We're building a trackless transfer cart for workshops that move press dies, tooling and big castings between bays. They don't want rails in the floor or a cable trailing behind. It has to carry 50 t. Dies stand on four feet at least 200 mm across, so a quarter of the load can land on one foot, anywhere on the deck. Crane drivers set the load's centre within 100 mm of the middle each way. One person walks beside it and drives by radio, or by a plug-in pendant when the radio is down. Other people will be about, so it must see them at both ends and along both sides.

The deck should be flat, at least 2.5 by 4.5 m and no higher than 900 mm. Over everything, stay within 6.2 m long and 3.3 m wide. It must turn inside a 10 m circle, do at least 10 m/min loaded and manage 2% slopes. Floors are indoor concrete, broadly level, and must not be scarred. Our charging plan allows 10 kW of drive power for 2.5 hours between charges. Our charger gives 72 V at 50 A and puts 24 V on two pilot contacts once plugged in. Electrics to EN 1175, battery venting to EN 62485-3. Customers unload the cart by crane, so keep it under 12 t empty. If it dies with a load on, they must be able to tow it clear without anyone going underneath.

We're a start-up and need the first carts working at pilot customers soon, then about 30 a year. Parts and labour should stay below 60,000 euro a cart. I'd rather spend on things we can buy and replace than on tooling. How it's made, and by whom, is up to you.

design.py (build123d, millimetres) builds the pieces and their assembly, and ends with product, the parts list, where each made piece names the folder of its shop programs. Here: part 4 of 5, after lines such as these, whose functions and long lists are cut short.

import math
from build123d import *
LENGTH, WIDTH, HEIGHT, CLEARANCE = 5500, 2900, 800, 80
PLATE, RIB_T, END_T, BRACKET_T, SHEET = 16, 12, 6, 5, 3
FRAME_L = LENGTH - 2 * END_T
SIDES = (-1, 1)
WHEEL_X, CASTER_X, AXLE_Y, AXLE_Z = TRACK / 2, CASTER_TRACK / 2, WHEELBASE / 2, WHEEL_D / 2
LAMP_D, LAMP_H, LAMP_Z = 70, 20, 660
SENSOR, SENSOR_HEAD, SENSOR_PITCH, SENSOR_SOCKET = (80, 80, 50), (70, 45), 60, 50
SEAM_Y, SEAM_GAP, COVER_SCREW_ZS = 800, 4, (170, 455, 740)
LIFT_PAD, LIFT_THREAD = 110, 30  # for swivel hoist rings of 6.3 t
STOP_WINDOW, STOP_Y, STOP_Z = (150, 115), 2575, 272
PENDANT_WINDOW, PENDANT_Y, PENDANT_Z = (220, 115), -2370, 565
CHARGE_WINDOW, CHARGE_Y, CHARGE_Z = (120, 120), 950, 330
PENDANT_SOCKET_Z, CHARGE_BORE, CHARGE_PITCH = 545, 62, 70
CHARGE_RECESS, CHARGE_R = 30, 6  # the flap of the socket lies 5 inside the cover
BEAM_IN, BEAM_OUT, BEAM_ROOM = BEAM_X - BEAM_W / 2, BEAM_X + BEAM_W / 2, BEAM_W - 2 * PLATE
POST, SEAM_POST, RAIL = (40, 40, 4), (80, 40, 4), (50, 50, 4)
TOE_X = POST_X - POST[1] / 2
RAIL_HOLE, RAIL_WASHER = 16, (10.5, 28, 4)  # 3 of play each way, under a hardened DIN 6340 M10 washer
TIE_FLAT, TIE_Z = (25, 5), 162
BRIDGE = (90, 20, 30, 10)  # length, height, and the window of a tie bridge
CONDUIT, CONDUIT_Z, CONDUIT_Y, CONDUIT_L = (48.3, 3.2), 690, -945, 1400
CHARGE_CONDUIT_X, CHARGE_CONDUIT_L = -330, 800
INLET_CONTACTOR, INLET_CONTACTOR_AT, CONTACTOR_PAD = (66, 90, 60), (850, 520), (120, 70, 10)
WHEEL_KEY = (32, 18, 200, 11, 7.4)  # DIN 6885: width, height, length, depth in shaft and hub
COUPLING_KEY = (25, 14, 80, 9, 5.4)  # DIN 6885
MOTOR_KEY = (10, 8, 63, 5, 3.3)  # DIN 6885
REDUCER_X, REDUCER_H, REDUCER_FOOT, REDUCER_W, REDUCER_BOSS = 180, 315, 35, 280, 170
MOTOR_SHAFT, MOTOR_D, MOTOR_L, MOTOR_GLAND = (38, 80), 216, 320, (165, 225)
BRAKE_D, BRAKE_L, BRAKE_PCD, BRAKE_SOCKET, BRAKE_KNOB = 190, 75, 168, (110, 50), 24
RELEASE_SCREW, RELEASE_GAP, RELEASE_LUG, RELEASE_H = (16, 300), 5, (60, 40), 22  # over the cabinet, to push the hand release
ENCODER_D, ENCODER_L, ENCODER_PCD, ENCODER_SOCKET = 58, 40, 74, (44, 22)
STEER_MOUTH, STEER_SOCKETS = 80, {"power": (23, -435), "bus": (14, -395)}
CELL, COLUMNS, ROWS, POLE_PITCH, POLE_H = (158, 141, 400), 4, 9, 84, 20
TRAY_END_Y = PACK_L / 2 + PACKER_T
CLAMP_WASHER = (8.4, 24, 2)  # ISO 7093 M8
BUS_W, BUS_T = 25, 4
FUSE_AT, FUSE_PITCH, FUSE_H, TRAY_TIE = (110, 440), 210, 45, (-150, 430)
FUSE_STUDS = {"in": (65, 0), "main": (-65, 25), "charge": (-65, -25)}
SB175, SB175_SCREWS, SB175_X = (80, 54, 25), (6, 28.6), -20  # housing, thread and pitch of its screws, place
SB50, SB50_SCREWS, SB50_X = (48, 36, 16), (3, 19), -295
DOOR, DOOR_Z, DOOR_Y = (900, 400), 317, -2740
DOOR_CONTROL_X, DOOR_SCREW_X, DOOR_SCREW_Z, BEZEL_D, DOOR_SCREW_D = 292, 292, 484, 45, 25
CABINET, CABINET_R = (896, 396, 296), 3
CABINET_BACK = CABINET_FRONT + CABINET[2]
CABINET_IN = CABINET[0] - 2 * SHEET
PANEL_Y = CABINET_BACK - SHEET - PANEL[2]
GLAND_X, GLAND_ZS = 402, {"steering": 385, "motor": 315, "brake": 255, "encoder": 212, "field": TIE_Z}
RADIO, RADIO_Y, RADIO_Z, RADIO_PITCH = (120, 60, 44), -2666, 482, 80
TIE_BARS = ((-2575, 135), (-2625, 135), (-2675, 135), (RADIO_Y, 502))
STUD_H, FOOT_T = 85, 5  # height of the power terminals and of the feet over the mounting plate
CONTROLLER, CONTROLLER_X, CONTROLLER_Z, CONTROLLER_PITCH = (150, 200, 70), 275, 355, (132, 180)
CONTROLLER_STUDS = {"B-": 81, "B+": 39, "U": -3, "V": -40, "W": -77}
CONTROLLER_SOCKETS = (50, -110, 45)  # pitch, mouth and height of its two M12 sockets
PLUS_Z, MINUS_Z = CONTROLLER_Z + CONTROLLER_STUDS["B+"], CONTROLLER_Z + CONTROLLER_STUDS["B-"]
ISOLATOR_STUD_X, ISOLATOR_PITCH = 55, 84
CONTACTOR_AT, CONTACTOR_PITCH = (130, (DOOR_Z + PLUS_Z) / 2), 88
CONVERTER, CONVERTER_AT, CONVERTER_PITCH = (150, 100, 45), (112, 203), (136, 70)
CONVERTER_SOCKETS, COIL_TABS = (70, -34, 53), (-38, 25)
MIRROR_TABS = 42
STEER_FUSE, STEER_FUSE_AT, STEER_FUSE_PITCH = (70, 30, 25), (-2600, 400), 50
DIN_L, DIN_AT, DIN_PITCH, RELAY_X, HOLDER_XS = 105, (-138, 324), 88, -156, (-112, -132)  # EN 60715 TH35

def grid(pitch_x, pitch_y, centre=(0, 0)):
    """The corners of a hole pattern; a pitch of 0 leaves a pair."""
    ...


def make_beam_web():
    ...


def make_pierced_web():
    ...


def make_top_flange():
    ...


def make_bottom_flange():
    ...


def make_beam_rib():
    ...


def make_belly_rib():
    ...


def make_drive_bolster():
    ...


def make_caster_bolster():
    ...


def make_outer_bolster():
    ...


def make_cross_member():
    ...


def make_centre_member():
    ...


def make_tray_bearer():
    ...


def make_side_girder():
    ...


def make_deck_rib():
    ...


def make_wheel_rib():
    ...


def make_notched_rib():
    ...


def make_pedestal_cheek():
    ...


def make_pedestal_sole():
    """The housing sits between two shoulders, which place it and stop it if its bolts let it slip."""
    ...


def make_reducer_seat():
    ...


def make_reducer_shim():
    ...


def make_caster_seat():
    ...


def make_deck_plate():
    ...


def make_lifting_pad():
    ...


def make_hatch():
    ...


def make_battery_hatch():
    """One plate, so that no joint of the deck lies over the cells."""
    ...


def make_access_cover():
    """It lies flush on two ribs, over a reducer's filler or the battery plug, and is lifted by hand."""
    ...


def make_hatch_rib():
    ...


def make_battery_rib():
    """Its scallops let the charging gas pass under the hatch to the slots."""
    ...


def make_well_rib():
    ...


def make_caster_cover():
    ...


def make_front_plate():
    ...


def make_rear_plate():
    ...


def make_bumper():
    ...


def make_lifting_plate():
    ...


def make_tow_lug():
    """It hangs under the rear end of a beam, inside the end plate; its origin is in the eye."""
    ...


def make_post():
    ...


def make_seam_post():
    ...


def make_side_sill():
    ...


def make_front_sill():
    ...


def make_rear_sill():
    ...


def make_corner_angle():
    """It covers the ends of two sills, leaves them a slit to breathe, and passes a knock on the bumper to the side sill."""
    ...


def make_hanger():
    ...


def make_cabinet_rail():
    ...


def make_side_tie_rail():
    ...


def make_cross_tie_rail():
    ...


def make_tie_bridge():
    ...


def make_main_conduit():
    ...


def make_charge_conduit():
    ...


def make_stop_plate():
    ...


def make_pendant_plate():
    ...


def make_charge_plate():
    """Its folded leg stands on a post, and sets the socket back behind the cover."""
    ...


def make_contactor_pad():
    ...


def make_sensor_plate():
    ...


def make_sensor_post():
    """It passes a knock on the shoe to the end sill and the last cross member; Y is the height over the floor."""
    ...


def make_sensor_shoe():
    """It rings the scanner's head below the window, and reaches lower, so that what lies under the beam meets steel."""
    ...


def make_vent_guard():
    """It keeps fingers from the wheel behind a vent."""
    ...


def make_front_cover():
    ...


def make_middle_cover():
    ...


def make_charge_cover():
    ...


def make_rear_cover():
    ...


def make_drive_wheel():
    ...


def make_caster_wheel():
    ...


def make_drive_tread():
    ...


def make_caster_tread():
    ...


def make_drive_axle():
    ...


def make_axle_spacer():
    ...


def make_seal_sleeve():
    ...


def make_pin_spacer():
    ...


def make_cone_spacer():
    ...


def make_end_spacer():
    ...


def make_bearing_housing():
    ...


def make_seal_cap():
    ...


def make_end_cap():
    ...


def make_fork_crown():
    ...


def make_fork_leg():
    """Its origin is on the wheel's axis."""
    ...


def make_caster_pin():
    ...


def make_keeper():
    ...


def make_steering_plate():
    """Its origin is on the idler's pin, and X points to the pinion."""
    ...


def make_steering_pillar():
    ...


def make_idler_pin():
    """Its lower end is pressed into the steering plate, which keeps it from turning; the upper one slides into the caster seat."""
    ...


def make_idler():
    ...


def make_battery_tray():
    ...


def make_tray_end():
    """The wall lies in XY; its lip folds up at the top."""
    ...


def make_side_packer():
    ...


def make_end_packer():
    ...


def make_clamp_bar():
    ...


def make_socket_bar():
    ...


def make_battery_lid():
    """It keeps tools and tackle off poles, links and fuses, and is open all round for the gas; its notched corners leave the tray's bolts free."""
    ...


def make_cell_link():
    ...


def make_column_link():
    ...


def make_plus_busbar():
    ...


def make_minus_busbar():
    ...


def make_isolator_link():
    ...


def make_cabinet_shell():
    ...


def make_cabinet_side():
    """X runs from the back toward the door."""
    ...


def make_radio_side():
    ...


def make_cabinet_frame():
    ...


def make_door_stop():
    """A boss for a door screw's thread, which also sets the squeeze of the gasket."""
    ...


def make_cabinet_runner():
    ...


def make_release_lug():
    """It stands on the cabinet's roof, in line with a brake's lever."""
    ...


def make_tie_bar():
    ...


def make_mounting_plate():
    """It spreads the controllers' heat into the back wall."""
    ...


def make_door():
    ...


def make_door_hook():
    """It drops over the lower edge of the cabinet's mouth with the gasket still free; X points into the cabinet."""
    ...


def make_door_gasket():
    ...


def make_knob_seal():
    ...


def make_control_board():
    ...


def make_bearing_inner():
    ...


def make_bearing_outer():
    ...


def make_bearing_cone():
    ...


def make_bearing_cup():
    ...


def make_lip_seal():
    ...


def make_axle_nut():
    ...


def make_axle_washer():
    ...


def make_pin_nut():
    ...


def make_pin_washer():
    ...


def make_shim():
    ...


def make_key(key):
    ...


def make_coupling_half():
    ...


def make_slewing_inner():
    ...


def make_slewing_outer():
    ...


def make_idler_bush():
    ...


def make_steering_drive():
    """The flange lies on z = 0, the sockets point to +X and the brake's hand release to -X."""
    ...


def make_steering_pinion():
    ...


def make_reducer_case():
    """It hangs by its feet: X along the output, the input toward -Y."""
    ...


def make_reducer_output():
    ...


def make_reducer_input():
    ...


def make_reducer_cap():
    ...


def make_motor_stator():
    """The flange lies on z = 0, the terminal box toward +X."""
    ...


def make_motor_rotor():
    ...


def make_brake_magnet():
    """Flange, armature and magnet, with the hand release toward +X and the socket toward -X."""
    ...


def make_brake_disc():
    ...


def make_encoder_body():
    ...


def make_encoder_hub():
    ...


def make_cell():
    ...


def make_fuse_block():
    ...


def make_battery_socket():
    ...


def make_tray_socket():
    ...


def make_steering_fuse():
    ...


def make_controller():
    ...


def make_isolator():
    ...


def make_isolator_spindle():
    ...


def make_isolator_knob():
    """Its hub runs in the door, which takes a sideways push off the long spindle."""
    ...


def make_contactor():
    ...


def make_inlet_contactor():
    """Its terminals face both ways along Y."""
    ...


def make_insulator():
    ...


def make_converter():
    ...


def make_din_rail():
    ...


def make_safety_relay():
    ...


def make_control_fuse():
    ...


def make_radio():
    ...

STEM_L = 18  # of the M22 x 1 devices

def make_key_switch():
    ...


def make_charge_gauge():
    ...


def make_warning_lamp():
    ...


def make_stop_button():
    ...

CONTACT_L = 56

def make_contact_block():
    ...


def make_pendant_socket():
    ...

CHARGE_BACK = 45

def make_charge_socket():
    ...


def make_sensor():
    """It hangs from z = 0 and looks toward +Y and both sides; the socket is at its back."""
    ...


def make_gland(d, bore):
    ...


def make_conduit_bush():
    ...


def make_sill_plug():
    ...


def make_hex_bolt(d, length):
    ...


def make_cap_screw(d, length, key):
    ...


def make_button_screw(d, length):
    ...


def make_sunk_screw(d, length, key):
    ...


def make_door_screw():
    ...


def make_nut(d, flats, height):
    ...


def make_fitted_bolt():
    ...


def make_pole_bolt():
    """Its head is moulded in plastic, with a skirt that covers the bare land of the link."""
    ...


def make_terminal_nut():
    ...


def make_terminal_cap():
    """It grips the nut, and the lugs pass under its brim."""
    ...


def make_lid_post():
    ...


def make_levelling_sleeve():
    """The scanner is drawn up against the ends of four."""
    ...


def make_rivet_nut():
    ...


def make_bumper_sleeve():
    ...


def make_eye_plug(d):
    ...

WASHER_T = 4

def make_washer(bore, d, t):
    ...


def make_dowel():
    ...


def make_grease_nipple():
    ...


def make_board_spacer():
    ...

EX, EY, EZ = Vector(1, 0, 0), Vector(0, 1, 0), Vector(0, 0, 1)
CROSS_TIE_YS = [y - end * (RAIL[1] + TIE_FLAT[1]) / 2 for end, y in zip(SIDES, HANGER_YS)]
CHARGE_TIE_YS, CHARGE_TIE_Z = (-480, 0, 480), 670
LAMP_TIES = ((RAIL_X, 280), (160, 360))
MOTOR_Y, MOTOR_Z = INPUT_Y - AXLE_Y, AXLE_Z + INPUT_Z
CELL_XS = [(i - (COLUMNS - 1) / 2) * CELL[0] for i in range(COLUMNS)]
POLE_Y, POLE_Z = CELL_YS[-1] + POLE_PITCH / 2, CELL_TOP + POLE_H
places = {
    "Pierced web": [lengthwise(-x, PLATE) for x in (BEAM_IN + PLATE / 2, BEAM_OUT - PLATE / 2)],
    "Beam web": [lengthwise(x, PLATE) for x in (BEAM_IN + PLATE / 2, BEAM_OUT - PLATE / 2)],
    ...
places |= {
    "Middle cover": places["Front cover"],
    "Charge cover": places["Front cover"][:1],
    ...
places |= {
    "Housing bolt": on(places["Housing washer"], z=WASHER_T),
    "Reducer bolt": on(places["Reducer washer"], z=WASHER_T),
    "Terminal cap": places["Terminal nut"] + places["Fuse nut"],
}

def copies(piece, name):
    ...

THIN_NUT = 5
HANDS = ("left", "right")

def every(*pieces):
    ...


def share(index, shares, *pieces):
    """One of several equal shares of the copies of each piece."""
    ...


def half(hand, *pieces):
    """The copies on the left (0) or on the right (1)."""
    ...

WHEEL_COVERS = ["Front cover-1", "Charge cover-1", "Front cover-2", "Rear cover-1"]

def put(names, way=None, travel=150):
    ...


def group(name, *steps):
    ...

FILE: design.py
def battery_steps():
    return [
        group(
            "battery",
            put("Battery tray-1"),
            put(every("Tray end"), EZ, 420),
            put(every("Tray bridge", "Socket bar"), -EY),
            put(every("Side packer", "Clamp nut"), EZ, 420),
            put(every("End packer"), EZ, 420),
            put(every("Cell")[::2], EZ, 450),
            put(every("Cell")[1::2], EZ, 450),
            put(every("Clamp bar"), EZ),
            put(every("Clamp washer"), EZ),
            put(every("Clamp screw", "Cell link", "Column link"), EZ),
            put(every("Pole bolt"), EZ),
            put("Fuse block-1", -EY),
            put(every("Fuse screw", "Fuse nut"), -EY),
            put(every("Battery socket", "Tray socket"), -EY),
            put(every("Battery socket screw", "Tray socket screw"), -EY),
            put(every("Terminal cap")[-len(FUSE_STUDS) :], -EY),
            put(every("Lid post"), EZ),
            put("Battery lid-1", EZ),
            put(every("Lid screw"), EZ),
        ),
        put("@battery", EZ, 650),
        put(every("Tray bolt"), EZ, 650),
    ]


def cabinet_steps():
    return [
        group(
            "panel",
            put("Mounting plate-1"),
            put(every("Controller", "Isolator", "Isolator spindle", "Contactor", "Converter", "DIN rail", "Insulator", "Board spacer"), -EY),
            put("Control board-1", -EY, 320),
            put(every("Gear screw", "DIN screw", "Board screw"), -EY, 330),
            put(every("Safety relay", "Control fuse", "Plus busbar", "Minus busbar", "Isolator link"), -EY, 320),
            put(every("Terminal nut"), -EY, 250),
        ),
        group(
            "cabinet",
            put("Cabinet shell-1"),
            put("Radio side-1", -EX),
            put("Cabinet side-1", EX),
            put(every("Tie bar", "Cabinet runner"), -EY, 300),
            put("Cabinet frame-1", -EY),
            put(every("Door stop"), -EY),
            put(every("Release lug"), EZ),
            put(every("Steering gland", "Motor gland", "Field gland", "Brake gland", "Encoder gland"), EY),
            {"put": every("Gland nut 32") + every("Gland nut 20")[2:] + every("Gland nut 16")[:-1], "path": [[0, -60, 0], [0, 0, 35], [0, -260, 0]]},
            put(every("Battery gland", "Lamp gland"), EZ),
            {"put": every("Gland nut 20")[:2] + every("Gland nut 16")[-1:], "path": [[0, 0, -80], [0, -250, 0]]},
            put("Radio-1", -EX),
            {"put": every("Radio screw"), "path": [[60, 0, 0], [0, 0, -60], [0, -150, 0]]},
            *({"put": half(hand, "Steering fuse"), "path": [-side * 40 * EX, -200 * EY]} for hand, side in enumerate(SIDES)),
            *(put(half(hand, "Holder screw"), side * EX) for hand, side in enumerate(SIDES)),
            put("@panel", -EY, 320),
            put(every("Panel screw"), EY),
            put(every("Release screw"), -EY, 500),
        ),
        put("@cabinet", -EY, 400),
        put(every("Rail washer"), -EZ, 330),
        put(every("Rail bolt"), -EZ, 330),
    ]


def fitting_steps():
    bush_ways = ((120 * EY, EZ), (-20 * EY, EZ), (80 * EX, EZ), (-20 * EX, -EZ))
    steps = [{"put": [bush], "path": [out, 550 * away]} for bush, (out, away) in zip(every("Conduit bush"), bush_ways)]
    steps += [put("Charge socket-1", -EX), put(every("Socket screw"), -EX)]
    steps += [{"put": every(piece), "path": [100 * EX, 400 * EZ - 100 * EY]} for piece in ("Inlet contactor", "Contactor screw")]
    for hand, way in enumerate(SIDES):
        steps += [
            {"put": half(hand, "Sill plug"), "path": [-way * 30 * EX, -100 * EZ]},
            put(half(hand, "Stop button") + every(("Pendant socket", "Mode switch")[hand]), way * EX),
            {"put": half(hand, "Contact block"), "path": [-way * 200 * EX, -400 * EZ]},
            {"put": share(2 + hand, 6, "Panel nut"), "path": [[-way * 40, 0, 0]]},
            put(half(hand, "Warning lamp"), way * EY),
            {"put": share(4 + hand, 6, "Panel nut"), "path": [[0, -way * 25, 0], [0, 0, -200], [0, -way * 100, 0], [0, 0, -480]]},
        ]
    return steps


def sensor_steps():
    steps = []
    for end, way in enumerate(SIDES):
        from_above = [45 * EZ, -way * 180 * EY, -250 * EZ]
        steps += [
            {"put": half(end, "Levelling sleeve"), "path": from_above},
            put(half(end, "Sensor"), -EZ),
            {"put": half(end, "Sensor screw"), "path": from_above},
        ]
    return [*steps, put(every("Sensor shoe"), -EZ), put(every("Shoe screw"), -EZ)]


def closing_steps():
    steps = [
        put(every("Terminal cap")[: -len(FUSE_STUDS)], -EY, 250),
        group(
            "door",
            put("Door-1"),
            put(every("Door hook"), EY),
            put("Door gasket-1", EY),
            put(every("Key switch", "Charge gauge", "Knob seal"), -EY),
            put(share(0, 3, "Panel nut"), EY),
        ),
        {"put": ["@door"], "path": [[0, -2, 0], [0, 0, 7], [0, -100, 0]]},
        put(every("Door screw", "Door foot screw", "Isolator knob"), -EY),
        put("Knob screw-1", -EY),
    ]
    for hatch, ribs in (("Hatch", "Hatch rib"), ("Battery hatch", "Battery rib")):
        steps += [group(f"ribbed {hatch}", put(every(hatch)), put(every(ribs), -EZ)), put(f"@ribbed {hatch}", EZ)]
    steps += [put(every("Caster cover", "Access cover"), EZ), put(every("Deck screw", "Eye plug", "Lifting plug"), EZ)]
    for i, (cover, guard) in enumerate(zip(WHEEL_COVERS, every("Vent guard"))):
        steps.append(group(f"guarded {cover}", put(cover), put(guard, -SIDES[i // 2] * EX)))
    for hand, way in enumerate(SIDES):
        steps += [
            put(half(hand, "Post nut", "Seam nut"), way * EX),
            put(half(hand, "Middle cover"), way * EX),
            *(put(f"@guarded {cover}", way * EX) for cover in WHEEL_COVERS[2 * hand : 2 * hand + 2]),
            put(half(hand, "Cover screw"), way * EX),
            put(half(hand, "Bumper"), way * EY),
            put(half(hand, "Bumper sleeve"), way * EY),
            put(half(hand, "Bumper screw"), way * EY),
        ]
    return steps


# Wiring
#
# Rail        Source                                           V    A     Feeds
# BAT+, BAT-  36 cells                                         72   160   fuse block; battery plug, and behind it the minus busbar
# MAIN+       200 A fuse, battery plug                         72   160   isolator, and behind it (ISO+) contactor and control fuse
# DRIVE_72V   contactor                                        72   154   plus busbar, both controllers, both steering fuses
# STEER_72V   a 20 A fuse for each side                        72   16    steering drives, for seconds at a time
# INLET+, -   charger, through the charging socket             72   50    inlet contactor
# CHARGE+     inlet contactor, tray plug, 63 A fuse            72   50    battery
# PILOT       charger, through the socket's pilot contacts     24   0.3   coil of the inlet contactor; input of the board
# KEY_72V     4 A control fuse, key switch                     72   2.4   converter, gauge; K4 and R1
# CHARGE_UP   K4 and R1, for the first seconds                 72   0.7   plus busbar, through the second 4 A fuse
# +24V        converter, F1 7.5 A                              24   6     safety relay, F2
# +24V_SAFE   first output of the safety relay                 24   4.3   both brakes; F3 0.5 A to enable the four drives
# +24V_MAIN   second output of the safety relay                24   0.7   F4
# +24V_COIL   F4 2 A                                           24   0.7   contactor coil
# +24V_AUX    F2 2 A                                           24   1     relay coils, scanners, lamps, regulator, mode switch
# +24V_RADIO  mode switch; +24V_PENDANT in its other position  24   0.2   the station in use, and its start contact
# +5V         regulator on the board                           5    0.1   microcontroller, bus driver
#
# The battery floats: neither pole is joined to the frame (EN 1175), and no mains comes aboard.
# Pulling the battery plug, under its cover in the deck, parts both poles from the cabinet.
#
# Load or signal     Driver or input                           Cable
# Motors             controllers, 77 A rated, 116 A peak       3 x 25 mm2
# Brakes             K1 and K2                                 2x0.75 from J2 and J3
# Encoders           controllers, which give them 5 V          12x0.14 screened
# Controllers        RS-485 and enable                         4x0.34 screened from J4 and J5
# Steering motors    their own drivers, 16 A rated, 28 A peak  2x4 from the steering fuses
# Steering drivers   RS-485 and enable; own brake and encoder  4x0.34 screened from J6 and J7
# Stop buttons       two loops to the safety relay             4x0.5 from J6 and J7
# Mode switch        loops and supply to radio or pendant      10x0.25 from J7
# Pendant socket     RS-485; stop button and start button      10x0.25 screened from J6
# Radio              RS-485; stop relays and start relay       10x0.25 screened from J9
# Scanners           safety relay; warning; fields by K6, K7   8x0.25 from J13 and J14
# Charging pilot     divider to the microcontroller            2x0.5 from J6
# Inlet contactor    the charger's 24 V on the pilot contacts  0.75 mm2 from the charging socket
# Lamps              K5                                        2x0.5 from J9 and J7
# Contactor          K3; its mirror contact passes the start   0.75 mm2 from J10
#
# The key only switches the controls on. The safety relay is reset from a distance, by a press of the start button on handset or
# pendant: START passes the contactor's mirror contact and becomes RESET. The relay then holds itself, and travel is hold-to-run.
# The scanners are never muted. K6 and K7 raise exactly one of three lines, which picks their fields: AHEAD guards the front, ASTERN the
# rear, and AROUND, for turns and when the relays are dead, both ends and both sides; none or two of them switch the scanners off.
# The microcontroller follows the travel lever, changes fields only with the wheels at rest, and drives only the way that is guarded.
# To leave an obstacle, the operator sets the lever away from it and presses start.
#
# The inlet contactor parts both poles from the charging socket until a charger is plugged in.
# A dead cart is freed under its load: the two release screws over the cabinet are run in against the brakes' levers, and the casters
# are wound straight from behind the side covers. It is then towed on a bar, by the rear lugs.

BUS = ["GND", "BUS_A", "BUS_B"]


def stop_nets(place):
    """Both contacts of one stop button, by its place in the two loops."""
    return [f"STOP{loop}_{place + i}" for loop in (1, 2) for i in (0, 1)]


def station_nets(station):
    """Supply, bus, both stop contacts and the start contact of the radio or the pendant."""
    return [f"+24V_{station}", *BUS, *(net for loop in (1, 2) for net in (f"{station}{loop}", f"STOP{loop}_5")), "START"]


SELECTOR_NETS = [*(net for loop in (1, 2) for net in (f"STOP{loop}_4", f"RADIO{loop}", f"PENDANT{loop}")), "+24V_AUX", "+24V_RADIO", "+24V_PENDANT"]


def scanner_nets(n):
    return [f"WARN{n}", "+24V_AUX", "AHEAD", "ASTERN", f"OSSD{n}A", f"OSSD{n}B", "GND", "AROUND"]


def field_nets(hand, station, last):
    return [*stop_nets(2 * hand), *stop_nets(2 * hand + 1), "ENABLE", *BUS, *station, *last, None]


SOCKETS = {  # headers of the control board: place, and the nets of their pins
    "J1": ((88, 22), ["+24V_IN", "+24V_IN", "GND", "GND"]),
    "J2": ((-14, -43), ["BRAKE_L", "GND"]),
    "J3": ((14, -43), ["BRAKE_R", "GND"]),
    "J4": ((-88, 28), ["ENABLE", *BUS]),
    "J5": ((91, -12), ["ENABLE", *BUS]),
    "J6": ((-64, -43), field_nets(0, station_nets("PENDANT"), ["PILOT", "GND"])),
    "J7": ((64, -43), field_nets(1, SELECTOR_NETS, ["LAMPS", "GND"])),
    "J8": ((-19, 26), ["+24V_MAIN", "GND", "+24V_SAFE", "RESET", "+24V", "STOP1_0", "STOP1_5", "STOP2_0", "STOP2_5", "OSSD1A", "OSSD1B", "OSSD2A", "OSSD2B", None]),
    "J9": ((10, 44), [*station_nets("RADIO"), "LAMPS", "GND", None]),
    "J10": ((48, 44), ["COIL", "GND", "START", "RESET"]),
    "J11": ((74, 44), ["KEY_72V", "KEY_72V", None, "CHARGE_UP", None, None]),
    "J13": ((-88, -24), scanner_nets(2)),
    "J14": ((83, -26), scanner_nets(1)),
}
RELAY_PLUGS = {"power": (40, 5), "loops": (60, 4), "scanners": (80, 4)}  # height over the mounting plate, and poles
ENCODER_NETS = ["5V", "0V", "A+", "A-", "B+", "B-", "Z+", "Z-", "HALL_U", "HALL_V", "HALL_W"]
CORE_COLOURS = ["white", "brown", "green", "yellow", "grey", "pink", "blue", "red", "black", "violet", "orange"]
KEYED = "by its label and its reach"
PREWIRED = {"fitted_in_place": True, "after": "Panel screw-1"}  # threaded and plugged while the cabinet is on the bench
LUG_Y, FUSE_Y = PANEL_Y - STUD_H, -TRAY_END_Y - BRACKET_T - FUSE_H
CHARGE_X = CHARGE_BACK + CHARGE_RECESS - TOE_X
SIDE_TIE_PITCH, CROSS_TIE_PITCH = 400, 250
SIDE_TIE_YS, CROSS_TIE_XS = range(-2200, 2201, SIDE_TIE_PITCH), range(550, 1301, CROSS_TIE_PITCH)


def header(ref):
    return {"board": "Control board-1", "ref": ref, "keyed": KEYED}


def terminal(copy, by, point, out, **more):
    return {"on": copy, "by": by, "at": list(point), "out": out, **more}


def lug(copy, x, z, out, over=0):
    """A ring terminal on a stud in the cabinet."""
    return terminal(copy, "ring M8", (x, LUG_Y - over, z), out, row=-EY)


def fuse_lug(stud, out):
    x, z = (a + b for a, b in zip(FUSE_AT, FUSE_STUDS[stud]))
    return terminal("Fuse block-1", "ring M8", (x, FUSE_Y, z), out, row=-EY)


def pole_lug(column, out):
    return terminal(f"Pole bolt-{2 * column * ROWS + 1}", "ring M10", (CELL_XS[column], -POLE_Y, POLE_Z), out, row=EZ)


def housing_end(piece, size, by, way):
    """The mouth (1) or the back (-1) of a connector on the battery tray."""
    place = Plane(places[piece][0])
    point = place.from_local_coords((way * size[0] / 2, 0, size[2] / 2))
    return terminal(f"{piece}-1", by, point, way * place.x_dir, row=place.y_dir) | ({"pitch": size[2]} if way < 0 else {})


def holder_end(hand, way):
    """One of the two terminals of a steering fuse."""
    y, z = STEER_FUSE_AT
    return terminal(f"Steering fuse-{hand + 1}", "ferrule", (SIDES[hand] * (CABINET_IN - STEER_FUSE[2]) / 2, y + way * STEER_FUSE[0] / 2, z), way * EY)


def inlet_end(way, height, pitch):
    """A pair of terminals on top of the inlet contactor (1), or under it (-1)."""
    point = Plane(places["Inlet contactor"][0]).from_local_coords((0, way * INLET_CONTACTOR[1] / 2, height))
    return terminal("Inlet contactor-1", "ferrule", point, way * EZ, row=EY, pitch=pitch)


def tie(copy, point, along):
    return {"tie": copy, "at": list(point), "along": along}


def bar_tie(bar, x, d, aside=0):
    """A tie on one of the bars in the cabinet, for a bundle d across."""
    y, z = TIE_BARS[bar - 1]
    return tie(f"Tie bar-{bar}", (x, y + aside, z + math.copysign(TIE_FLAT[1] + d, DOOR_Z - z) / 2), EX)


def in_gland(piece, index=0):
    place = Plane(places[piece][index])
    return {"by": f"{piece}-{index + 1}", "at": place.origin + 8 * place.z_dir, "along": place.z_dir}


def cable(kind, ref, first, to, amps=0.1, spare=0):
    """A cable on neighbouring pins of a header."""
    nets = SOCKETS[ref][1][first - 1 :][: int(kind.split("x")[0]) - spare]
    cores = [[net, str(first + i), str(i + 1), CORE_COLOURS[i], amps] for i, net in enumerate(nets)]
    return {"kind": f"{kind} cable", "from": ref, "to": to, "cores": cores}


def harness(name, after, ends, holds, runs, wires=(), cables=()):
    return {"name": name, "after": after, "ends": ends, "holds": holds, "runs": runs, "wires": list(wires), "cables": list(cables)}


def in_row(holds, pitch):
    """A straight run from tie to tie."""
    return [item for hold in holds for item in (pitch + 1, hold)][1:]


def power_harnesses():
    main, charge = "50 mm2 silicone", "16 mm2 silicone"
    bridges = {f"bridge{i + 1}": tie(f"Tie bridge-{i + 1}", (BRIDGE[1] + 7 - BEAM_IN, y, CHARGE_TIE_Z), EY) for i, y in enumerate(CHARGE_TIE_YS)}
    return [
        harness(
            "Fuse lead", "Fuse nut-1",
            {"pole": pole_lug(COLUMNS - 1, -EY), "fuse": fuse_lug("in", EZ)},
            {},
            [["pole", 275, [225, -715, 590], "fuse"]],
            [["BAT+", "pole.1", "fuse.1", f"{main} red", 160]],
        ),
        harness(
            "Battery tails", "Battery socket screw-1",
            {
                "fuse": fuse_lug("main", -EX),
                "pole": pole_lug(0, -EY),
                "socket": housing_end("Battery socket", SB175, "ferrule", -1),
            },
            {},
            [
                ["fuse", 320, [-80, -700, 470], [-140, -740, 510], "socket"],
                ["pole", 320, [-235, -720, 618], [-190, -770, 605], "socket"],
            ],
            [["MAIN+", "fuse.1", "socket.1", f"{main} red", 160], ["BAT-", "pole.1", "socket.2", f"{main} black", 160]],
        ),
        harness(
            "Charge tails", "Battery socket screw-1",
            {
                "fuse": fuse_lug("charge", -EX),
                "pole": pole_lug(0, -EX),
                "socket": housing_end("Tray socket", SB50, "ferrule", -1),
            },
            {"tray": tie("Tray bridge-1", (TRAY_TIE[0], -TRAY_END_Y - BRACKET_T - BRIDGE[1] - 4, TRAY_TIE[1]), EX)},
            [
                ["fuse", 195, "tray", 285, [-262, -668, 435], [-292, -705, 440], "socket"],
                ["pole", 360, [-305, -640, 618], [-305, -705, 590], [-305, -690, 510], [-303, -725, 480], "socket"],
            ],
            [["CHARGE+", "fuse.1", "socket.1", f"{charge} red", 50], ["BAT-", "pole.1", "socket.2", f"{charge} black", 50]],
        ),
        harness(
            "Battery leads", "Tray bolt-1",
            {
                "plug": housing_end("Battery socket", SB175, "SB175", 1),
                "isolator": lug("Isolator-1", -ISOLATOR_STUD_X, DOOR_Z, EZ) | {"fitted_in_place": True},
                "busbar": lug("Insulator-1", ISOLATOR_STUD_X, MINUS_Z, EZ, BUS_T) | {"fitted_in_place": True},
            },
            {
                "inlet": {"at": [0, CONDUIT_Y + 10, CONDUIT_Z - 6], "along": EY},
                "outlet": {"at": [0, CONDUIT_Y - CONDUIT_L - 10, CONDUIT_Z - 6], "along": EY},
                "plus": in_gland("Battery gland"),
                "minus": in_gland("Battery gland", 1),
            },
            [
                {"via": ["plug", 360, [140, -790, 575], [90, -850, 620], [10, -875, 665], "inlet"], "cover": "ties"},
                ["inlet", CONDUIT_L + 20, "outlet"],
                ["outlet", 330, [-40, -2520, 650], "plus", 210, "isolator"],
                ["outlet", 310, [40, -2500, 650], "minus", 77, "busbar"],
            ],
            [["MAIN+", "plug.1", "isolator.1", f"{main} red", 160], ["BAT-", "plug.2", "busbar.1", f"{main} black", 160]],
        ),
        harness(
            "Charge leads", "Tray bolt-1",
            {"plug": housing_end("Tray socket", SB50, "SB50", 1), "contactor": inlet_end(1, 40, 24)},
            bridges,
            [
                ["plug", 305, [-305, -700, 665], "bridge1"],
                [*in_row(bridges, CHARGE_TIE_YS[2]), 440, [-320, 780, 660], "contactor"],
            ],
            [["CHARGE+", "plug.1", "contactor.1", f"{charge} red", 50], ["BAT-", "plug.2", "contactor.2", f"{charge} black", 50]],
        ),
        harness(
            "Inlet leads", "Contactor screw-1",
            {
                "contactor": inlet_end(-1, 40, 24),
                "coil": inlet_end(-1, 20, 8),
                "socket": terminal("Charge socket-1", "ferrule", (CHARGE_X, CHARGE_Y, CHARGE_Z + 8), EX, row=EY, pitch=22),
                "pilot": terminal("Charge socket-1", "ferrule", (CHARGE_X, CHARGE_Y, CHARGE_Z - 10), EX, row=EY, pitch=6),
            },
            {
                "inner": {"at": [CHARGE_CONDUIT_X + 10, SEAM_Y, CHARGE_Z - 8], "along": EX},
                "outer": {"at": [CHARGE_CONDUIT_X - CHARGE_CONDUIT_L - 10, SEAM_Y, CHARGE_Z - 8], "along": EX},
            },
            [
                ["contactor", 205, [-265, 820, 370], "inner"],
                ["coil", 195, [-280, 820, 370], "inner"],
                {"via": ["inner", CHARGE_CONDUIT_L + 20, "outer"], "cover": "tape"},
                ["outer", 260, "socket"],
                ["outer", 260, "pilot"],
            ],
            [
                ["INLET+", "contactor.1", "socket.1", f"{charge} red", 50],
                ["INLET-", "contactor.2", "socket.2", f"{charge} black", 50],
                ["PILOT", "coil.1", "pilot.1", "0.75 mm2 white", 0.3],
                ["GND", "coil.2", "pilot.2", "0.75 mm2 brown", 0.3],
            ],
        ),
    ]


def drive_harnesses(hand):
    name, s, n = HANDS[hand].capitalize(), SIDES[hand], hand + 1
    pitch, mouth, height = CONTROLLER_SOCKETS
    brake, bus = f"J{2 + hand}", f"J{4 + hand}"
    brake_y = MOTOR_Y - MOTOR_L
    phases = {"U": "brown", "V": "black", "W": "grey"}

    def controller(by, way):
        return terminal(f"Controller-{n}", by, (s * (CONTROLLER_X + way * pitch / 2), PANEL_Y - height, CONTROLLER_Z + mouth), -EZ, exit=-EY)

    return [
        harness(
            f"{name} motor", "Rail bolt-1",
            {
                **{phase: lug(f"Controller-{n}", s * CONTROLLER_X, CONTROLLER_Z + CONTROLLER_STUDS[phase], s * EX) | {"fitted_in_place": True} for phase in phases},
                "motor": terminal(f"Motor stator-{n}", "lead", (s * (REDUCER_X + MOTOR_GLAND[0]), MOTOR_Y - MOTOR_GLAND[1], MOTOR_Z), -EY, row=EZ, pitch=9),
            },
            {"gland": in_gland("Motor gland", hand)},
            [["U", 190, "gland"], ["V", 185, "gland"], ["W", 190, "gland"], {"via": ["gland", 355, "motor"], "cover": "braid"}],
            [[f"{phase}{n}", f"{phase}.1", f"motor.{i + 1}", f"25 mm2 silicone {colour}", 77] for i, (phase, colour) in enumerate(phases.items())],
        ),
        harness(
            f"{name} encoder", "Rail bolt-1",
            {
                "controller": controller("M12 12", 1) | {"fitted_in_place": True},
                "encoder": terminal(f"Encoder body-{n}", "M12 12", (s * REDUCER_X, brake_y - BRAKE_L - ENCODER_SOCKET[1], MOTOR_Z - ENCODER_SOCKET[0]), -EZ, exit=s * EX),
            },
            {"gland": in_gland("Encoder gland", hand)},
            [["controller", 280, [s * 350, -2570, 215], "gland", 325, [s * 370, -2320, 225], "encoder"]],
            cables=[{
                "kind": "12x0.14 screened cable", "from": "controller", "to": "encoder",
                "cores": [[f"ENC{n}_{net}", str(i + 1), str(i + 1), CORE_COLOURS[i], 0.05] for i, net in enumerate(ENCODER_NETS)],
            }],
        ),
        harness(
            f"{name} brake", "Rail bolt-1",
            {
                brake: header(brake) | PREWIRED,
                "brake": terminal(f"Brake magnet-{n}", "M12 4", (s * REDUCER_X, brake_y - BRAKE_SOCKET[1], MOTOR_Z - BRAKE_SOCKET[0]), -EZ, exit=s * EX),
            },
            {"tie": bar_tie(1, s * 190, 6, -7), "gland": in_gland("Brake gland", hand)},
            [
                ([brake, 175, [-120, -2560, 150], "tie"], [brake, 355, [-50, -2560, 145], "tie"])[hand],
                ["tie", 400, [s * 300, -2595, 190], [s * 395, -2560, 245], "gland", 375, [s * 380, -2270, 240], "brake"],
            ],
            cables=[cable("2x0.75", brake, 1, "brake", 2.1)],
        ),
        harness(
            f"{name} bus", "Panel screw-1",
            {bus: header(bus), "controller": controller("M12 4", -1)},
            ({}, {"tie": bar_tie(1, 125, 6, 7)})[hand],
            [([bus, 220, [-213, -2565, 228], "controller"], [bus, 205, [25, -2550, 175], "tie", 220, [225, -2575, 180], "controller"])[hand]],
            cables=[cable("4x0.34 screened", bus, 1, "controller")],
        ),
        harness(
            f"{name} steering feed", "Panel screw-1",
            {"busbar": lug(f"Controller-{n}", s * CONTROLLER_X, PLUS_Z, s * EX, BUS_T), "fuse": holder_end(hand, -1)},
            {},
            [{"via": ["busbar", 295, [s * 370, -2535, 396], [s * 380, -2675, 400], [s * 432, -2675, 400], "fuse"], "dressed": True, "cover": "sleeve"}],
            [["DRIVE_72V", "busbar.1", "fuse.1", "4 mm2 red", 16]],
        ),
    ]

def field_harness(hand):
    """It runs from the cabinet round one side of the cart, tied to the rails behind the sills."""
    s, n, ref, scan = SIDES[hand], hand + 1, f"J{6 + hand}", f"J{13 + hand}"
    rail_x = TOE_X - TIE_FLAT[1]
    front_y, rear_y = (y - way * TIE_FLAT[1] / 2 for y, way in zip(CROSS_TIE_YS, SIDES))
    front = {f"front{i}": tie(f"Cross tie rail-{2 * n - 1}", (s * x, front_y + (11 if i < 4 else 9.5), TIE_Z), EX) for i, x in enumerate(CROSS_TIE_XS, 1)}
    side = {f"side{i}": tie(f"Side tie rail-{n}", (s * (rail_x - (9 if y < AXLE_Y else 5)), y, TIE_Z), EY) for i, y in enumerate(SIDE_TIE_YS, 1)}
    scanner = Plane(places["Sensor"][1 - hand])
    holds = front | side | {
        "floor": bar_tie(2, s * 240, 18),
        "gland": in_gland("Field gland", hand),
        "power_gland": in_gland("Steering gland", hand),
    }
    ends = {
        ref: header(ref) | PREWIRED,
        scan: header(scan) | PREWIRED,
        "fuse": holder_end(hand, 1) | PREWIRED,
        "minus": lug(f"Controller-{n}", s * CONTROLLER_X, MINUS_Z, s * EX, BUS_T) | PREWIRED,
        "jacket": {"by": "strip", "at": [s * GLAND_X, CABINET_BACK - 40, GLAND_ZS["steering"]], "along": EY},
        "station": terminal(("Pendant socket-1", "Mode switch-1")[hand], "M12 12", (s * (TOE_X + BRACKET_T - STEM_L), PENDANT_Y, PENDANT_SOCKET_Z), -s * EX),
        "scanner": terminal(f"Sensor-{2 - hand}", "M12 8", scanner.from_local_coords((0, -SENSOR_SOCKET, -SENSOR[2] / 2)), -scanner.y_dir, exit=-scanner.x_dir),
    }
    for i, (name, way) in enumerate(zip(("front", "rear"), SIDES)):
        ends[f"{name}_stop"] = terminal(f"Contact block-{2 * hand + i + 1}", "M12 4", (s * (TOE_X - BRACKET_T - CONTACT_L), way * STOP_Y, STOP_Z), -s * EX, exit=-way * EY)
    drive = Plane(places["Steering drive"][hand])
    for name, by in (("power", "M23 6"), ("bus", "M12 4")):
        ends[f"steering_{name}"] = terminal(f"Steering drive-{n}", by, drive.from_local_coords((STEER_MOUTH, 0, STEER_SOCKETS[name][1])), drive.x_dir)
    runs = [
        {"via": ["floor", 330, [s * 375, -2590, 155], "gland"], "cover": "ties"},
        {"via": ["gland", 225, [s * 420, -2345, TIE_Z], *in_row(front, CROSS_TIE_PITCH)], "cover": "braid"},
        {"via": ["front4", 190, *in_row(side, SIDE_TIE_PITCH)], "cover": "ties"},
        ["front3", 470, [s * 1230, -2345, 230], "front_stop"],
        ["front3", 540, [s * 1200, -2320, 350], "station"],
        ["side12", 410, "rear_stop"],
        ["fuse", 103, "jacket"],
        ["minus", 160, "jacket"],
        ["jacket", 48, "power_gland", 390, [s * 415, -2360, 380], [s * 445, -2320, 330], [s * 450, -2310, 220], "front1"],
        ["side10", 200, "steering_power"],
        ["side10", 245, "steering_bus"],
    ]
    if hand == 0:
        ends["last"] = terminal("Charge socket-1", "ferrule", (CHARGE_X, CHARGE_Y, CHARGE_Z - 18), EX, row=EY, pitch=6)
        runs += [
            {"via": [ref, 210, [-170, -2590, 158], "floor"], "cover": "ties"},
            [scan, 200, [-185, -2590, 165], "floor"],
            ["side8", 480, [-1320, 860, 215], [-1275, 940, 275], "last"],
            ["side12", 415, "scanner"],
        ]
    else:
        (hanger_x, hanger_z), (plate_x, plate_z) = LAMP_TIES
        ends["last"] = terminal("Warning lamp-2", "lead", (0, LENGTH / 2 - STEM_L, LAMP_Z), -EY)
        holds["middle"] = bar_tie(2, 100, 18)
        rear = {f"rear{i}": tie("Cross tie rail-4", (x, rear_y - 3, TIE_Z), EX) for i, x in enumerate(CROSS_TIE_XS[::-1], 1)}
        holds |= rear | {"corner": tie("Side tie rail-2", (rail_x - 3, STOP_Y, TIE_Z), EY)}
        holds["hanger"] = tie("Tie bridge-4", (hanger_x, FRAME_L / 2 - RAIL[1] - BRIDGE[1] - 3, hanger_z), EZ)
        holds["plate"] = tie("Tie bridge-5", (plate_x, FRAME_L / 2 - BRIDGE[1] - 3, plate_z), EX)
        runs += [
            {"via": [ref, 240, [5, -2590, 158], "middle", 141, "floor"], "cover": "ties"},
            [scan, 235, [10, -2590, 175], "middle"],
            ["side12", 376, "corner", 172, *in_row(rear, CROSS_TIE_PITCH)],
            ["rear4", 160, [495, 2675, 200], "hanger", 385, [420, 2680, 350], "plate", 425, [30, 2715, 440], [0, 2695, 630], "last"],
            ["front3", 480, [1200, -2335, 130], [1310, -2420, 121], "scanner"],
        ]
    supply = ((f"STEER{n}_72V", "fuse", "red"), ("BAT-", "minus", "black"))
    wires = [[net, f"{end}.1", f"jacket.{i}", f"4 mm2 {colour}", 16] for i, (net, end, colour) in enumerate(supply, 1)]
    cables = [
        cable("4x0.5", ref, 1, "front_stop"),
        cable("4x0.5", ref, 5, "rear_stop"),
        cable("4x0.34 screened", ref, 9, "steering_bus"),
        cable(("10x0.25 screened", "10x0.25")[hand], ref, 13, "station", 0.2, spare=1),
        cable("2x0.5", ref, 22, "last"),
        cable("8x0.25", scan, 1, "scanner", 0.2),
        {"kind": "2x4 cable", "from": "jacket", "to": "steering_power", "cores": [[net, str(i), str(i), colour, 16] for i, (net, _, colour) in enumerate(supply, 1)]},
    ]
    return harness(f"{HANDS[hand].capitalize()} side", "Tray bolt-1", ends, holds, runs, wires, cables)


def cabinet_harnesses():
    pitch, drop, mouth = CONVERTER_SOCKETS
    low, high = (terminal("Converter-1", "pluggable 5.08 4", (x, PANEL_Y - mouth, z + drop), -EY, row=EX, keyed="by coding pins") for x, z in grid(pitch, 0, CONVERTER_AT))
    fuse_out, fuse_in, precharge_out, precharge_in = (
        terminal(holder, "ferrule", (x, PANEL_Y - 38, DIN_AT[1] + 40 * way), way * EZ) for holder, x in zip(every("Control fuse"), HOLDER_XS) for way in SIDES
    )
    relay = {
        name: terminal("Safety relay-1", f"pluggable 3.81 {poles}", (RELAY_X, PANEL_Y - height, DIN_AT[1] - 49.5), -EZ, row=EX, keyed="by coding pins")
        for name, (height, poles) in RELAY_PLUGS.items()
    }
    relay_pins = [f"{name}.{i + 1}" for name, (_, poles) in RELAY_PLUGS.items() for i in range(poles)]
    coil, mirror_contact = (
        terminal("Contactor-1", "spade 4.8", (CONTACTOR_AT[0], PANEL_Y - height, CONTACTOR_AT[1] + COIL_TABS[0]), -EZ, row=EX, pitch=12) for height in (COIL_TABS[1], MIRROR_TABS)
    )
    stem_y = DOOR_Y + STEM_L
    return [
        harness(
            "Control feed", "Panel screw-1",
            {"link": lug("Isolator-1", ISOLATOR_STUD_X, DOOR_Z, EZ, BUS_T), "fuse": fuse_in},
            {},
            [{"via": ["link", 259, [55, -2525, 365], [45, -2480, 385], [-100, -2479, 395], "fuse"], "dressed": True}],
            [["ISO+", "link.1", "fuse.1", "2.5 mm2 red", 2.4]],
        ),
        harness(
            "Precharge lead", "Panel screw-1",
            {"busbar": lug("Controller-1", -CONTROLLER_X, PLUS_Z, EX, BUS_T), "fuse": precharge_in},
            {},
            [{"via": ["busbar", 235, [-160, -2538, 394], [-132, -2538, 415], [-132, -2479, 415], "fuse"], "dressed": True}],
            [["DRIVE_72V", "busbar.1", "fuse.1", "2.5 mm2 red", 0.1]],
        ),
        harness(
            "Key circuit", "Panel screw-1",
            {
                "fuse": fuse_out,
                "key": terminal("Key switch-1", "M12 4", (-DOOR_CONTROL_X, stem_y, DOOR_Z), EY),
                "J11": header("J11"),
                "converter": high,
                "gauge": terminal("Charge gauge-1", "M12 3", (DOOR_CONTROL_X, stem_y, DOOR_Z), EY),
                "precharge": precharge_out,
                "minus": lug("Controller-2", CONTROLLER_X, MINUS_Z, -EX, BUS_T),
            },
            {"left": bar_tie(3, -200, 6), "middle": bar_tie(3, -90, 6), "right": bar_tie(3, 220, 4)},
            [
                {"via": ["key", 305, [-300, -2620, 260], [-280, -2670, 160], "left"], "cover": "spiral"},
                {"via": ["fuse", 296, [-112, -2520, 270], [-130, -2660, 200], "left"], "dressed": True},
                ["left", 111, "middle", 290, [-20, -2640, 190], "J11"],
                {"via": ["J11", 269, [10, -2545, 255], [130, -2555, 200], "converter"], "dressed": True},
                ["converter", 240, [150, -2640, 175], "right"],
                {"via": ["right", 295, [290, -2670, 160], [300, -2620, 260], "gauge"], "cover": "spiral"},
                {"via": ["precharge", 257, [-132, -2500, 270], [-125, -2548, 290], [-30, -2548, 290], [-16, -2520, 260], "J11"], "dressed": True},
                {"via": ["minus", 360, [200, -2560, 425], [180, -2560, 220], "converter"], "dressed": True},
            ],
            [
                ["FUSED_72V", "fuse.1", "key.1", "0.75 mm2 red", 2.4],
                ["KEY_72V", "key.2", "J11.1", "0.75 mm2 orange", 2.4],
                ["KEY_72V", "J11.2", "converter.1", "0.75 mm2 orange", 2.4],
                ["KEY_72V", "converter.2", "gauge.1", "0.5 mm2 orange", 0.1],
                ["CHARGE_UP", "J11.4", "precharge.1", "0.75 mm2 violet", 0.1],
                ["BAT-", "minus.1", "converter.3", "1.5 mm2 black", 2.4],
                ["BAT-", "converter.4", "gauge.2", "0.5 mm2 black", 0.1],
            ],
        ),
        harness(
            "Board supply", "Panel screw-1",
            {"converter": low, "J1": header("J1")},
            {},
            [["converter", 155, [40, -2535, 200], "J1"]],
            [[net, f"converter.{i}", f"J1.{i}", f"1 mm2 {'black' if net == 'GND' else 'blue'}", 2.8] for i, net in enumerate(SOCKETS["J1"][1], 1)],
        ),
        harness(
            "Safety relay", "Panel screw-1",
            {"J8": header("J8"), **relay},
            {},
            [["J8", 78, [-135, -2490, 236], "power"], ["J8", 90, [-135, -2505, 232], "loops"], ["J8", 115, [-130, -2525, 225], "scanners"]],
            [
                [net, f"J8.{i + 1}", pin, f"{1 if 'power' in pin else 0.5} mm2 {CORE_COLOURS[i % len(CORE_COLOURS)]}", 5 if "+24V" in net else 0.1]
                for i, (net, pin) in enumerate(zip(SOCKETS["J8"][1], relay_pins))
            ],
        ),
        harness(
            "Contactor coil", "Panel screw-1",
            {"J10": header("J10"), "coil": coil, "mirror": mirror_contact},
            {},
            [["J10", 230, [-20, -2505, 270], [100, -2480, 270], "coil"], ["J10", 230, [-20, -2512, 268], [100, -2497, 270], "mirror"]],
            [
                ["COIL", "J10.1", "coil.1", "0.75 mm2 blue", 0.7],
                ["GND", "J10.2", "coil.2", "0.75 mm2 black", 0.7],
                ["START", "J10.3", "mirror.1", "0.75 mm2 brown", 0.1],
                ["RESET", "J10.4", "mirror.2", "0.75 mm2 white", 0.1],
            ],
        ),
        harness(
            "Radio and lamp", "Tray bolt-1",
            {
                "J9": header("J9") | {"fitted_in_place": True},
                "radio": terminal("Radio-1", "M12 12", (12 - CABINET[0] / 2, RADIO_Y, RADIO_Z), EX, fitted_in_place=True),  # only the lamp's lead is threaded
                "lamp": terminal("Warning lamp-1", "lead", (0, STEM_L - LENGTH / 2, LAMP_Z), EY),
            },
            {"roof": bar_tie(4, -220, 7), "fork": {"at": [-80, -2640, 370], "along": EZ}, "gland": in_gland("Lamp gland")},
            [{"via": ["J9", 245, [-80, -2590, 270], "fork"], "cover": "ties"}, ["fork", 230, [-115, -2655, 465], "roof", 185, "radio"], ["fork", 200, "gland", 165, "lamp"]],
            cables=[cable("10x0.25 screened", "J9", 1, "radio", 0.2, spare=1), cable("2x0.5", "J9", 10, "lamp")],
        ),
    ]


HARNESSES = [*power_harnesses(), *drive_harnesses(0), *drive_harnesses(1), field_harness(0), field_harness(1), *cabinet_harnesses()]


if __name__ == "__main__":
    assembly = Compound(children=[
        *copies(make_pierced_web(), "Pierced web"),  # Pierced web
        *copies(make_beam_web(), "Beam web"),  # Beam web
        *copies(make_top_flange(), "Top flange"),  # Top flange
        *copies(make_bottom_flange(), "Bottom flange"),  # Bottom flange
        *copies(make_beam_rib(), "Beam rib"),  # Beam rib
        *copies(make_belly_rib(), "Belly rib"),  # Belly rib
        *copies(make_drive_bolster(), "Drive bolster"),  # Drive bolster
        *copies(make_caster_bolster(), "Caster bolster"),  # Caster bolster
        *copies(make_outer_bolster(), "Outer bolster"),  # Outer bolster
        *copies(make_cross_member(), "Cross member"),  # Cross member
        *copies(make_centre_member(), "Centre member"),  # Centre member
        *copies(make_tray_bearer(), "Tray bearer"),  # Tray bearer
        *copies(make_side_girder(), "Side girder"),  # Side girder
        *copies(make_deck_rib(), "Deck rib"),  # Deck rib
        *copies(make_notched_rib(), "Notched rib"),  # Notched rib
        *copies(make_wheel_rib(), "Wheel rib"),  # Wheel rib
        *copies(make_deck_rib(), "Rear rib"),  # Rear rib
        *copies(make_notched_rib(), "Notched rear rib"),  # Notched rear rib
        *copies(make_pedestal_cheek(), "Pedestal cheek"),  # Pedestal cheek
        *copies(make_pedestal_sole(), "Pedestal sole"),  # Pedestal sole
        *copies(make_reducer_seat(), "Reducer seat"),  # Reducer seat
        *copies(make_caster_seat(), "Caster seat"),  # Caster seat
        *copies(make_deck_plate(), "Deck plate"),  # Deck plate
        *copies(make_lifting_plate(), "Lifting plate"),  # Lifting plate
        *copies(make_hatch(), "Hatch"),  # Hatch
        *copies(make_hatch_rib(), "Hatch rib"),  # Hatch rib
        *copies(make_lifting_pad(), "Lifting pad"),  # Lifting pad
        *copies(make_well_rib(), "Well rib"),  # Well rib
        *copies(make_battery_hatch(), "Battery hatch"),  # Battery hatch
        *copies(make_battery_rib(), "Battery rib"),  # Battery rib
        *copies(make_access_cover(), "Access cover"),  # Access cover
        *copies(make_caster_cover(), "Caster cover"),  # Caster cover
        *copies(make_front_plate(), "Front plate"),  # Front plate
        *copies(make_rear_plate(), "Rear plate"),  # Rear plate
        *copies(make_post(), "Post"),  # Post
        *copies(make_seam_post(), "Seam post"),  # Seam post
        *copies(make_side_sill(), "Side sill"),  # Side sill
        *copies(make_front_sill(), "Front sill"),  # Front sill
        *copies(make_rear_sill(), "Rear sill"),  # Rear sill
        *copies(make_hanger(), "Hanger"),  # Hanger
        *copies(make_cabinet_rail(), "Cabinet rail"),  # Cabinet rail
        *copies(make_side_tie_rail(), "Side tie rail"),  # Side tie rail
        *copies(make_cross_tie_rail(), "Cross tie rail"),  # Cross tie rail
        *copies(make_tie_bridge(), "Tie bridge"),  # Tie bridge
        *copies(make_main_conduit(), "Main conduit"),  # Main conduit
        *copies(make_charge_conduit(), "Charge conduit"),  # Charge conduit
        *copies(make_stop_plate(), "Stop plate"),  # Stop plate
        *copies(make_pendant_plate(), "Pendant plate"),  # Pendant plate
        *copies(make_charge_plate(), "Charge plate"),  # Charge plate
        *copies(make_sensor_plate(), "Sensor plate"),  # Sensor plate
        *copies(make_sensor_post(), "Sensor post"),  # Sensor post
        *copies(make_sensor_shoe(), "Sensor shoe"),  # Sensor shoe
        *copies(make_tow_lug(), "Tow lug"),  # Tow lug
        *copies(make_contactor_pad(), "Contactor pad"),  # Contactor pad
        *copies(make_release_lug(), "Release lug"),  # Release lug
        *copies(make_front_cover(), "Front cover"),  # Front cover
        *copies(make_middle_cover(), "Middle cover"),  # Middle cover
        *copies(make_charge_cover(), "Charge cover"),  # Charge cover
        *copies(make_rear_cover(), "Rear cover"),  # Rear cover
        *copies(make_bumper(), "Bumper"),  # Bumper
        *copies(make_drive_wheel(), "Drive wheel"),  # Drive wheel
        *copies(make_caster_wheel(), "Caster wheel"),  # Caster wheel
        *copies(make_drive_tread(), "Drive tread"),  # Drive tread
        *copies(make_drive_axle(), "Drive axle"),  # Drive axle
        *copies(make_caster_pin(), "Caster pin"),  # Caster pin
        *copies(make_axle_spacer(), "Axle spacer"),  # Axle spacer
        *copies(make_seal_sleeve(), "Seal sleeve"),  # Seal sleeve
        *copies(make_pin_spacer(), "Pin spacer"),  # Pin spacer
        *copies(make_end_spacer(), "End spacer"),  # End spacer
        *copies(make_bearing_housing(), "Bearing housing"),  # Bearing housing
        *copies(make_seal_cap(), "Seal cap"),  # Seal cap
        *copies(make_end_cap(), "End cap"),  # End cap
        *copies(make_fork_crown(), "Fork crown"),  # Fork crown
        *copies(make_fork_leg(), "Fork leg"),  # Fork leg
        *copies(make_keeper(), "Keeper"),  # Keeper
        *copies(make_reducer_shim(), "Reducer shim"),  # Reducer shim
        *copies(make_cone_spacer(), "Cone spacer"),  # Cone spacer
        *copies(make_steering_plate(), "Steering plate"),  # Steering plate
        *copies(make_steering_pillar(), "Steering pillar"),  # Steering pillar
        *copies(make_idler_pin(), "Idler pin"),  # Idler pin
        *copies(make_idler(), "Idler"),  # Idler
        *copies(make_battery_tray(), "Battery tray"),  # Battery tray
        *copies(make_tray_end(), "Tray end"),  # Tray end
        *copies(make_side_packer(), "Side packer"),  # Side packer
        *copies(make_end_packer(), "End packer"),  # End packer
        *copies(make_clamp_bar(), "Clamp bar"),  # Clamp bar
        *copies(make_socket_bar(), "Socket bar"),  # Socket bar
        *copies(make_battery_lid(), "Battery lid"),  # Battery lid
        *copies(make_cell_link(), "Cell link"),  # Cell link
        *copies(make_column_link(), "Column link"),  # Column link
        *copies(make_plus_busbar(), "Plus busbar"),  # Plus busbar
        *copies(make_minus_busbar(), "Minus busbar"),  # Minus busbar
        *copies(make_isolator_link(), "Isolator link"),  # Isolator link
        *copies(make_cabinet_shell(), "Cabinet shell"),  # Cabinet shell
        *copies(make_radio_side(), "Radio side"),  # Radio side
        *copies(make_cabinet_side(), "Cabinet side"),  # Cabinet side
        *copies(make_cabinet_frame(), "Cabinet frame"),  # Cabinet frame
        *copies(make_cabinet_runner(), "Cabinet runner"),  # Cabinet runner
        *copies(make_tie_bar(), "Tie bar"),  # Tie bar
        *copies(make_door(), "Door"),  # Door
        *copies(make_door_hook(), "Door hook"),  # Door hook
        *copies(make_mounting_plate(), "Mounting plate"),  # Mounting plate
        *copies(make_door_gasket(), "Door gasket"),  # Door gasket
        *copies(make_door_stop(), "Door stop"),  # Door stop
        *copies(make_control_board(), "Control board"),  # Control board
        *copies(make_caster_tread(), "Caster tread"),  # Caster tread
        *copies(make_vent_guard(), "Vent guard"),  # Vent guard
        *copies(make_knob_seal(), "Knob seal"),  # Knob seal
        *copies(make_corner_angle(), "Corner angle"),  # Corner angle
        *copies(make_tie_bridge(), "Tray bridge"),  # Tray bridge
        *copies(make_bearing_inner(), "Bearing inner"),  # Bearing inner
        *copies(make_bearing_outer(), "Bearing outer"),  # Bearing outer
        *copies(make_bearing_cone(), "Bearing cone"),  # Bearing cone
        *copies(make_bearing_cup(), "Bearing cup"),  # Bearing cup
        *copies(make_lip_seal(), "Axle seal"),  # Axle seal
        *copies(make_lip_seal(), "Hub seal"),  # Hub seal
        *copies(make_shim(), "Fork shim"),  # Fork shim
        *copies(make_axle_nut(), "Axle nut"),  # Axle nut
        *copies(make_axle_washer(), "Axle washer"),  # Axle washer
        *copies(make_pin_nut(), "Pin nut"),  # Pin nut
        *copies(make_pin_washer(), "Pin washer"),  # Pin washer
        *copies(make_key(WHEEL_KEY), "Wheel key"),  # Wheel key
        *copies(make_key(COUPLING_KEY), "Coupling key"),  # Coupling key
        *copies(make_key(MOTOR_KEY), "Motor key"),  # Motor key
        *copies(make_coupling_half(), "Coupling half"),  # Coupling half
        *copies(make_slewing_inner(), "Slewing inner"),  # Slewing inner
        *copies(make_slewing_outer(), "Slewing outer"),  # Slewing outer
        *copies(make_reducer_case(), "Reducer case"),  # Reducer case
        *copies(make_reducer_output(), "Reducer output"),  # Reducer output
        *copies(make_reducer_input(), "Reducer input"),  # Reducer input
        *copies(make_reducer_cap(), "Reducer cap"),  # Reducer cap
        *copies(make_motor_stator(), "Motor stator"),  # Motor stator
        *copies(make_motor_rotor(), "Motor rotor"),  # Motor rotor
        *copies(make_brake_magnet(), "Brake magnet"),  # Brake magnet
        *copies(make_brake_disc(), "Brake disc"),  # Brake disc
        *copies(make_encoder_body(), "Encoder body"),  # Encoder body
        *copies(make_encoder_hub(), "Encoder hub"),  # Encoder hub
        *copies(make_cell(), "Cell"),  # Cell
        *copies(make_fuse_block(), "Fuse block"),  # Fuse block
        *copies(make_controller(), "Controller"),  # Controller
        *copies(make_isolator(), "Isolator"),  # Isolator
        *copies(make_isolator_spindle(), "Isolator spindle"),  # Isolator spindle
        *copies(make_isolator_knob(), "Isolator knob"),  # Isolator knob
        *copies(make_contactor(), "Contactor"),  # Contactor
        *copies(make_insulator(), "Insulator"),  # Insulator
        *copies(make_converter(), "Converter"),  # Converter
        *copies(make_din_rail(), "DIN rail"),  # DIN rail
        *copies(make_safety_relay(), "Safety relay"),  # Safety relay
        *copies(make_control_fuse(), "Control fuse"),  # Control fuse
        *copies(make_radio(), "Radio"),  # Radio
        *copies(make_key_switch(), "Key switch"),  # Key switch
        *copies(make_charge_gauge(), "Charge gauge"),  # Charge gauge
        *copies(make_warning_lamp(), "Warning lamp"),  # Warning lamp
        *copies(make_stop_button(), "Stop button"),  # Stop button
        *copies(make_contact_block(), "Contact block"),  # Contact block
        *copies(make_pendant_socket(), "Pendant socket"),  # Pendant socket
        *copies(make_charge_socket(), "Charge socket"),  # Charge socket
        *copies(make_sensor(), "Sensor"),  # Sensor
        *copies(make_levelling_sleeve(), "Levelling sleeve"),  # Levelling sleeve
        *copies(make_inlet_contactor(), "Inlet contactor"),  # Inlet contactor
        *copies(make_steering_drive(), "Steering drive"),  # Steering drive
        *copies(make_steering_pinion(), "Steering pinion"),  # Steering pinion
        *copies(make_idler_bush(), "Idler bush"),  # Idler bush
        *copies(make_steering_fuse(), "Steering fuse"),  # Steering fuse
        *copies(make_gland(20, 9.8), "Steering gland"),  # Steering gland
        *copies(make_battery_socket(), "Battery socket"),  # Battery socket
        *copies(make_tray_socket(), "Tray socket"),  # Tray socket
        *copies(make_key_switch(), "Mode switch"),  # Mode switch
        *copies(make_terminal_cap(), "Terminal cap"),  # Terminal cap
        *copies(make_lid_post(), "Lid post"),  # Lid post
        *copies(make_eye_plug(LIFT_THREAD), "Lifting plug"),  # Lifting plug
        *copies(make_gland(32, 18.5), "Motor gland"),  # Motor gland
        *copies(make_gland(32, 18), "Field gland"),  # Field gland
        *copies(make_gland(16, 5.6), "Brake gland"),  # Brake gland
        *copies(make_gland(16, 6.3), "Encoder gland"),  # Encoder gland
        *copies(make_gland(20, 11.6), "Battery gland"),  # Battery gland
        *copies(make_gland(16, 5), "Lamp gland"),  # Lamp gland
        *copies(make_nut(32, 38, THIN_NUT), "Gland nut 32"),  # Gland nut 32
        *copies(make_nut(20, 24, THIN_NUT), "Gland nut 20"),  # Gland nut 20
        *copies(make_nut(16, 20, THIN_NUT), "Gland nut 16"),  # Gland nut 16
        *copies(make_nut(22, 27, THIN_NUT), "Panel nut"),  # Panel nut
        *copies(make_conduit_bush(), "Conduit bush"),  # Conduit bush
        *copies(make_sill_plug(), "Sill plug"),  # Sill plug
        *copies(make_rivet_nut(), "Post nut"),  # Post nut
        *copies(make_rivet_nut(), "Seam nut"),  # Seam nut
        *copies(make_rivet_nut(), "Clamp nut"),  # Clamp nut
        *copies(make_nut(12, 19, 10), "Tray nut"),  # Tray nut
        *copies(make_bumper_sleeve(), "Bumper sleeve"),  # Bumper sleeve
        *copies(make_washer(*CLAMP_WASHER), "Clamp washer"),  # Clamp washer
        *copies(make_door_screw(), "Door screw"),  # Door screw
        *copies(make_grease_nipple(), "Grease nipple"),  # Grease nipple
        *copies(make_board_spacer(), "Board spacer"),  # Board spacer
        *copies(make_hex_bolt(24, 80), "Housing bolt"),  # Housing bolt
        *copies(make_hex_bolt(24, 80), "Reducer bolt"),  # Reducer bolt
        *copies(make_cap_screw(16, 65, 14), "Crown bolt"),  # Crown bolt
        *copies(make_hex_bolt(16, 40), "Keeper bolt"),  # Keeper bolt
        *copies(make_fitted_bolt(), "Coupling bolt"),  # Coupling bolt
        *copies(make_hex_bolt(12, 35), "Motor bolt"),  # Motor bolt
        *copies(make_hex_bolt(12, 25), "Tray bolt"),  # Tray bolt
        *copies(make_hex_bolt(10, 35), "Seal cap bolt"),  # Seal cap bolt
        *copies(make_hex_bolt(10, 45), "End cap bolt"),  # End cap bolt
        *copies(make_hex_bolt(10, 65), "Rail bolt"),  # Rail bolt
        *copies(make_washer(*RAIL_WASHER), "Rail washer"),  # Rail washer
        *copies(make_hex_bolt(*RELEASE_SCREW), "Release screw"),  # Release screw
        *copies(make_pole_bolt(), "Pole bolt"),  # Pole bolt
        *copies(make_hex_bolt(8, 35), "Clamp screw"),  # Clamp screw
        *copies(make_cap_screw(16, 50, 14), "Ring screw"),  # Ring screw
        *copies(make_cap_screw(8, 90, 6), "Brake screw"),  # Brake screw
        *copies(make_sunk_screw(12, 30, 8), "Deck screw"),  # Deck screw
        *copies(make_button_screw(8, 20), "Cover screw"),  # Cover screw
        *copies(make_button_screw(6, 16), "Bumper screw"),  # Bumper screw
        *copies(make_button_screw(6, 10), "Panel screw"),  # Panel screw
        *copies(make_button_screw(5, 12), "Gear screw"),  # Gear screw
        *copies(make_button_screw(5, 10), "Fuse screw"),  # Fuse screw
        *copies(make_button_screw(5, 12), "Socket screw"),  # Socket screw
        *copies(make_button_screw(5, 12), "Radio screw"),  # Radio screw
        *copies(make_button_screw(5, 12), "Encoder screw"),  # Encoder screw
        *copies(make_button_screw(5, 8), "DIN screw"),  # DIN screw
        *copies(make_button_screw(3, 6), "Board screw"),  # Board screw
        *copies(make_button_screw(3, 10), "Knob screw"),  # Knob screw
        *copies(make_hex_bolt(16, 120), "Pillar bolt"),  # Pillar bolt
        *copies(make_cap_screw(12, 30, 10), "Steering screw"),  # Steering screw
        *copies(make_button_screw(8, 16), "Door foot screw"),  # Door foot screw
        *copies(make_button_screw(6, 35), "Battery socket screw"),  # Battery socket screw
        *copies(make_button_screw(3, 25), "Tray socket screw"),  # Tray socket screw
        *copies(make_button_screw(6, 16), "Lid screw"),  # Lid screw
        *copies(make_cap_screw(5, 35, 4), "Sensor screw"),  # Sensor screw
        *copies(make_sunk_screw(10, 30, 6), "Shoe screw"),  # Shoe screw
        *copies(make_button_screw(5, 12), "Contactor screw"),  # Contactor screw
        *copies(make_button_screw(5, 10), "Holder screw"),  # Holder screw
        *copies(make_eye_plug(16), "Eye plug"),  # Eye plug
        *copies(make_nut(16, 24, 16.4), "Coupling nut"),  # Coupling nut
        *copies(make_terminal_nut(), "Terminal nut"),  # Terminal nut
        *copies(make_terminal_nut(), "Fuse nut"),  # Fuse nut
        *copies(make_washer(25, 44, WASHER_T), "Housing washer"),  # Housing washer
        *copies(make_washer(25, 44, WASHER_T), "Reducer washer"),  # Reducer washer
        *copies(make_dowel(), "Dowel"),  # Dowel
    ])
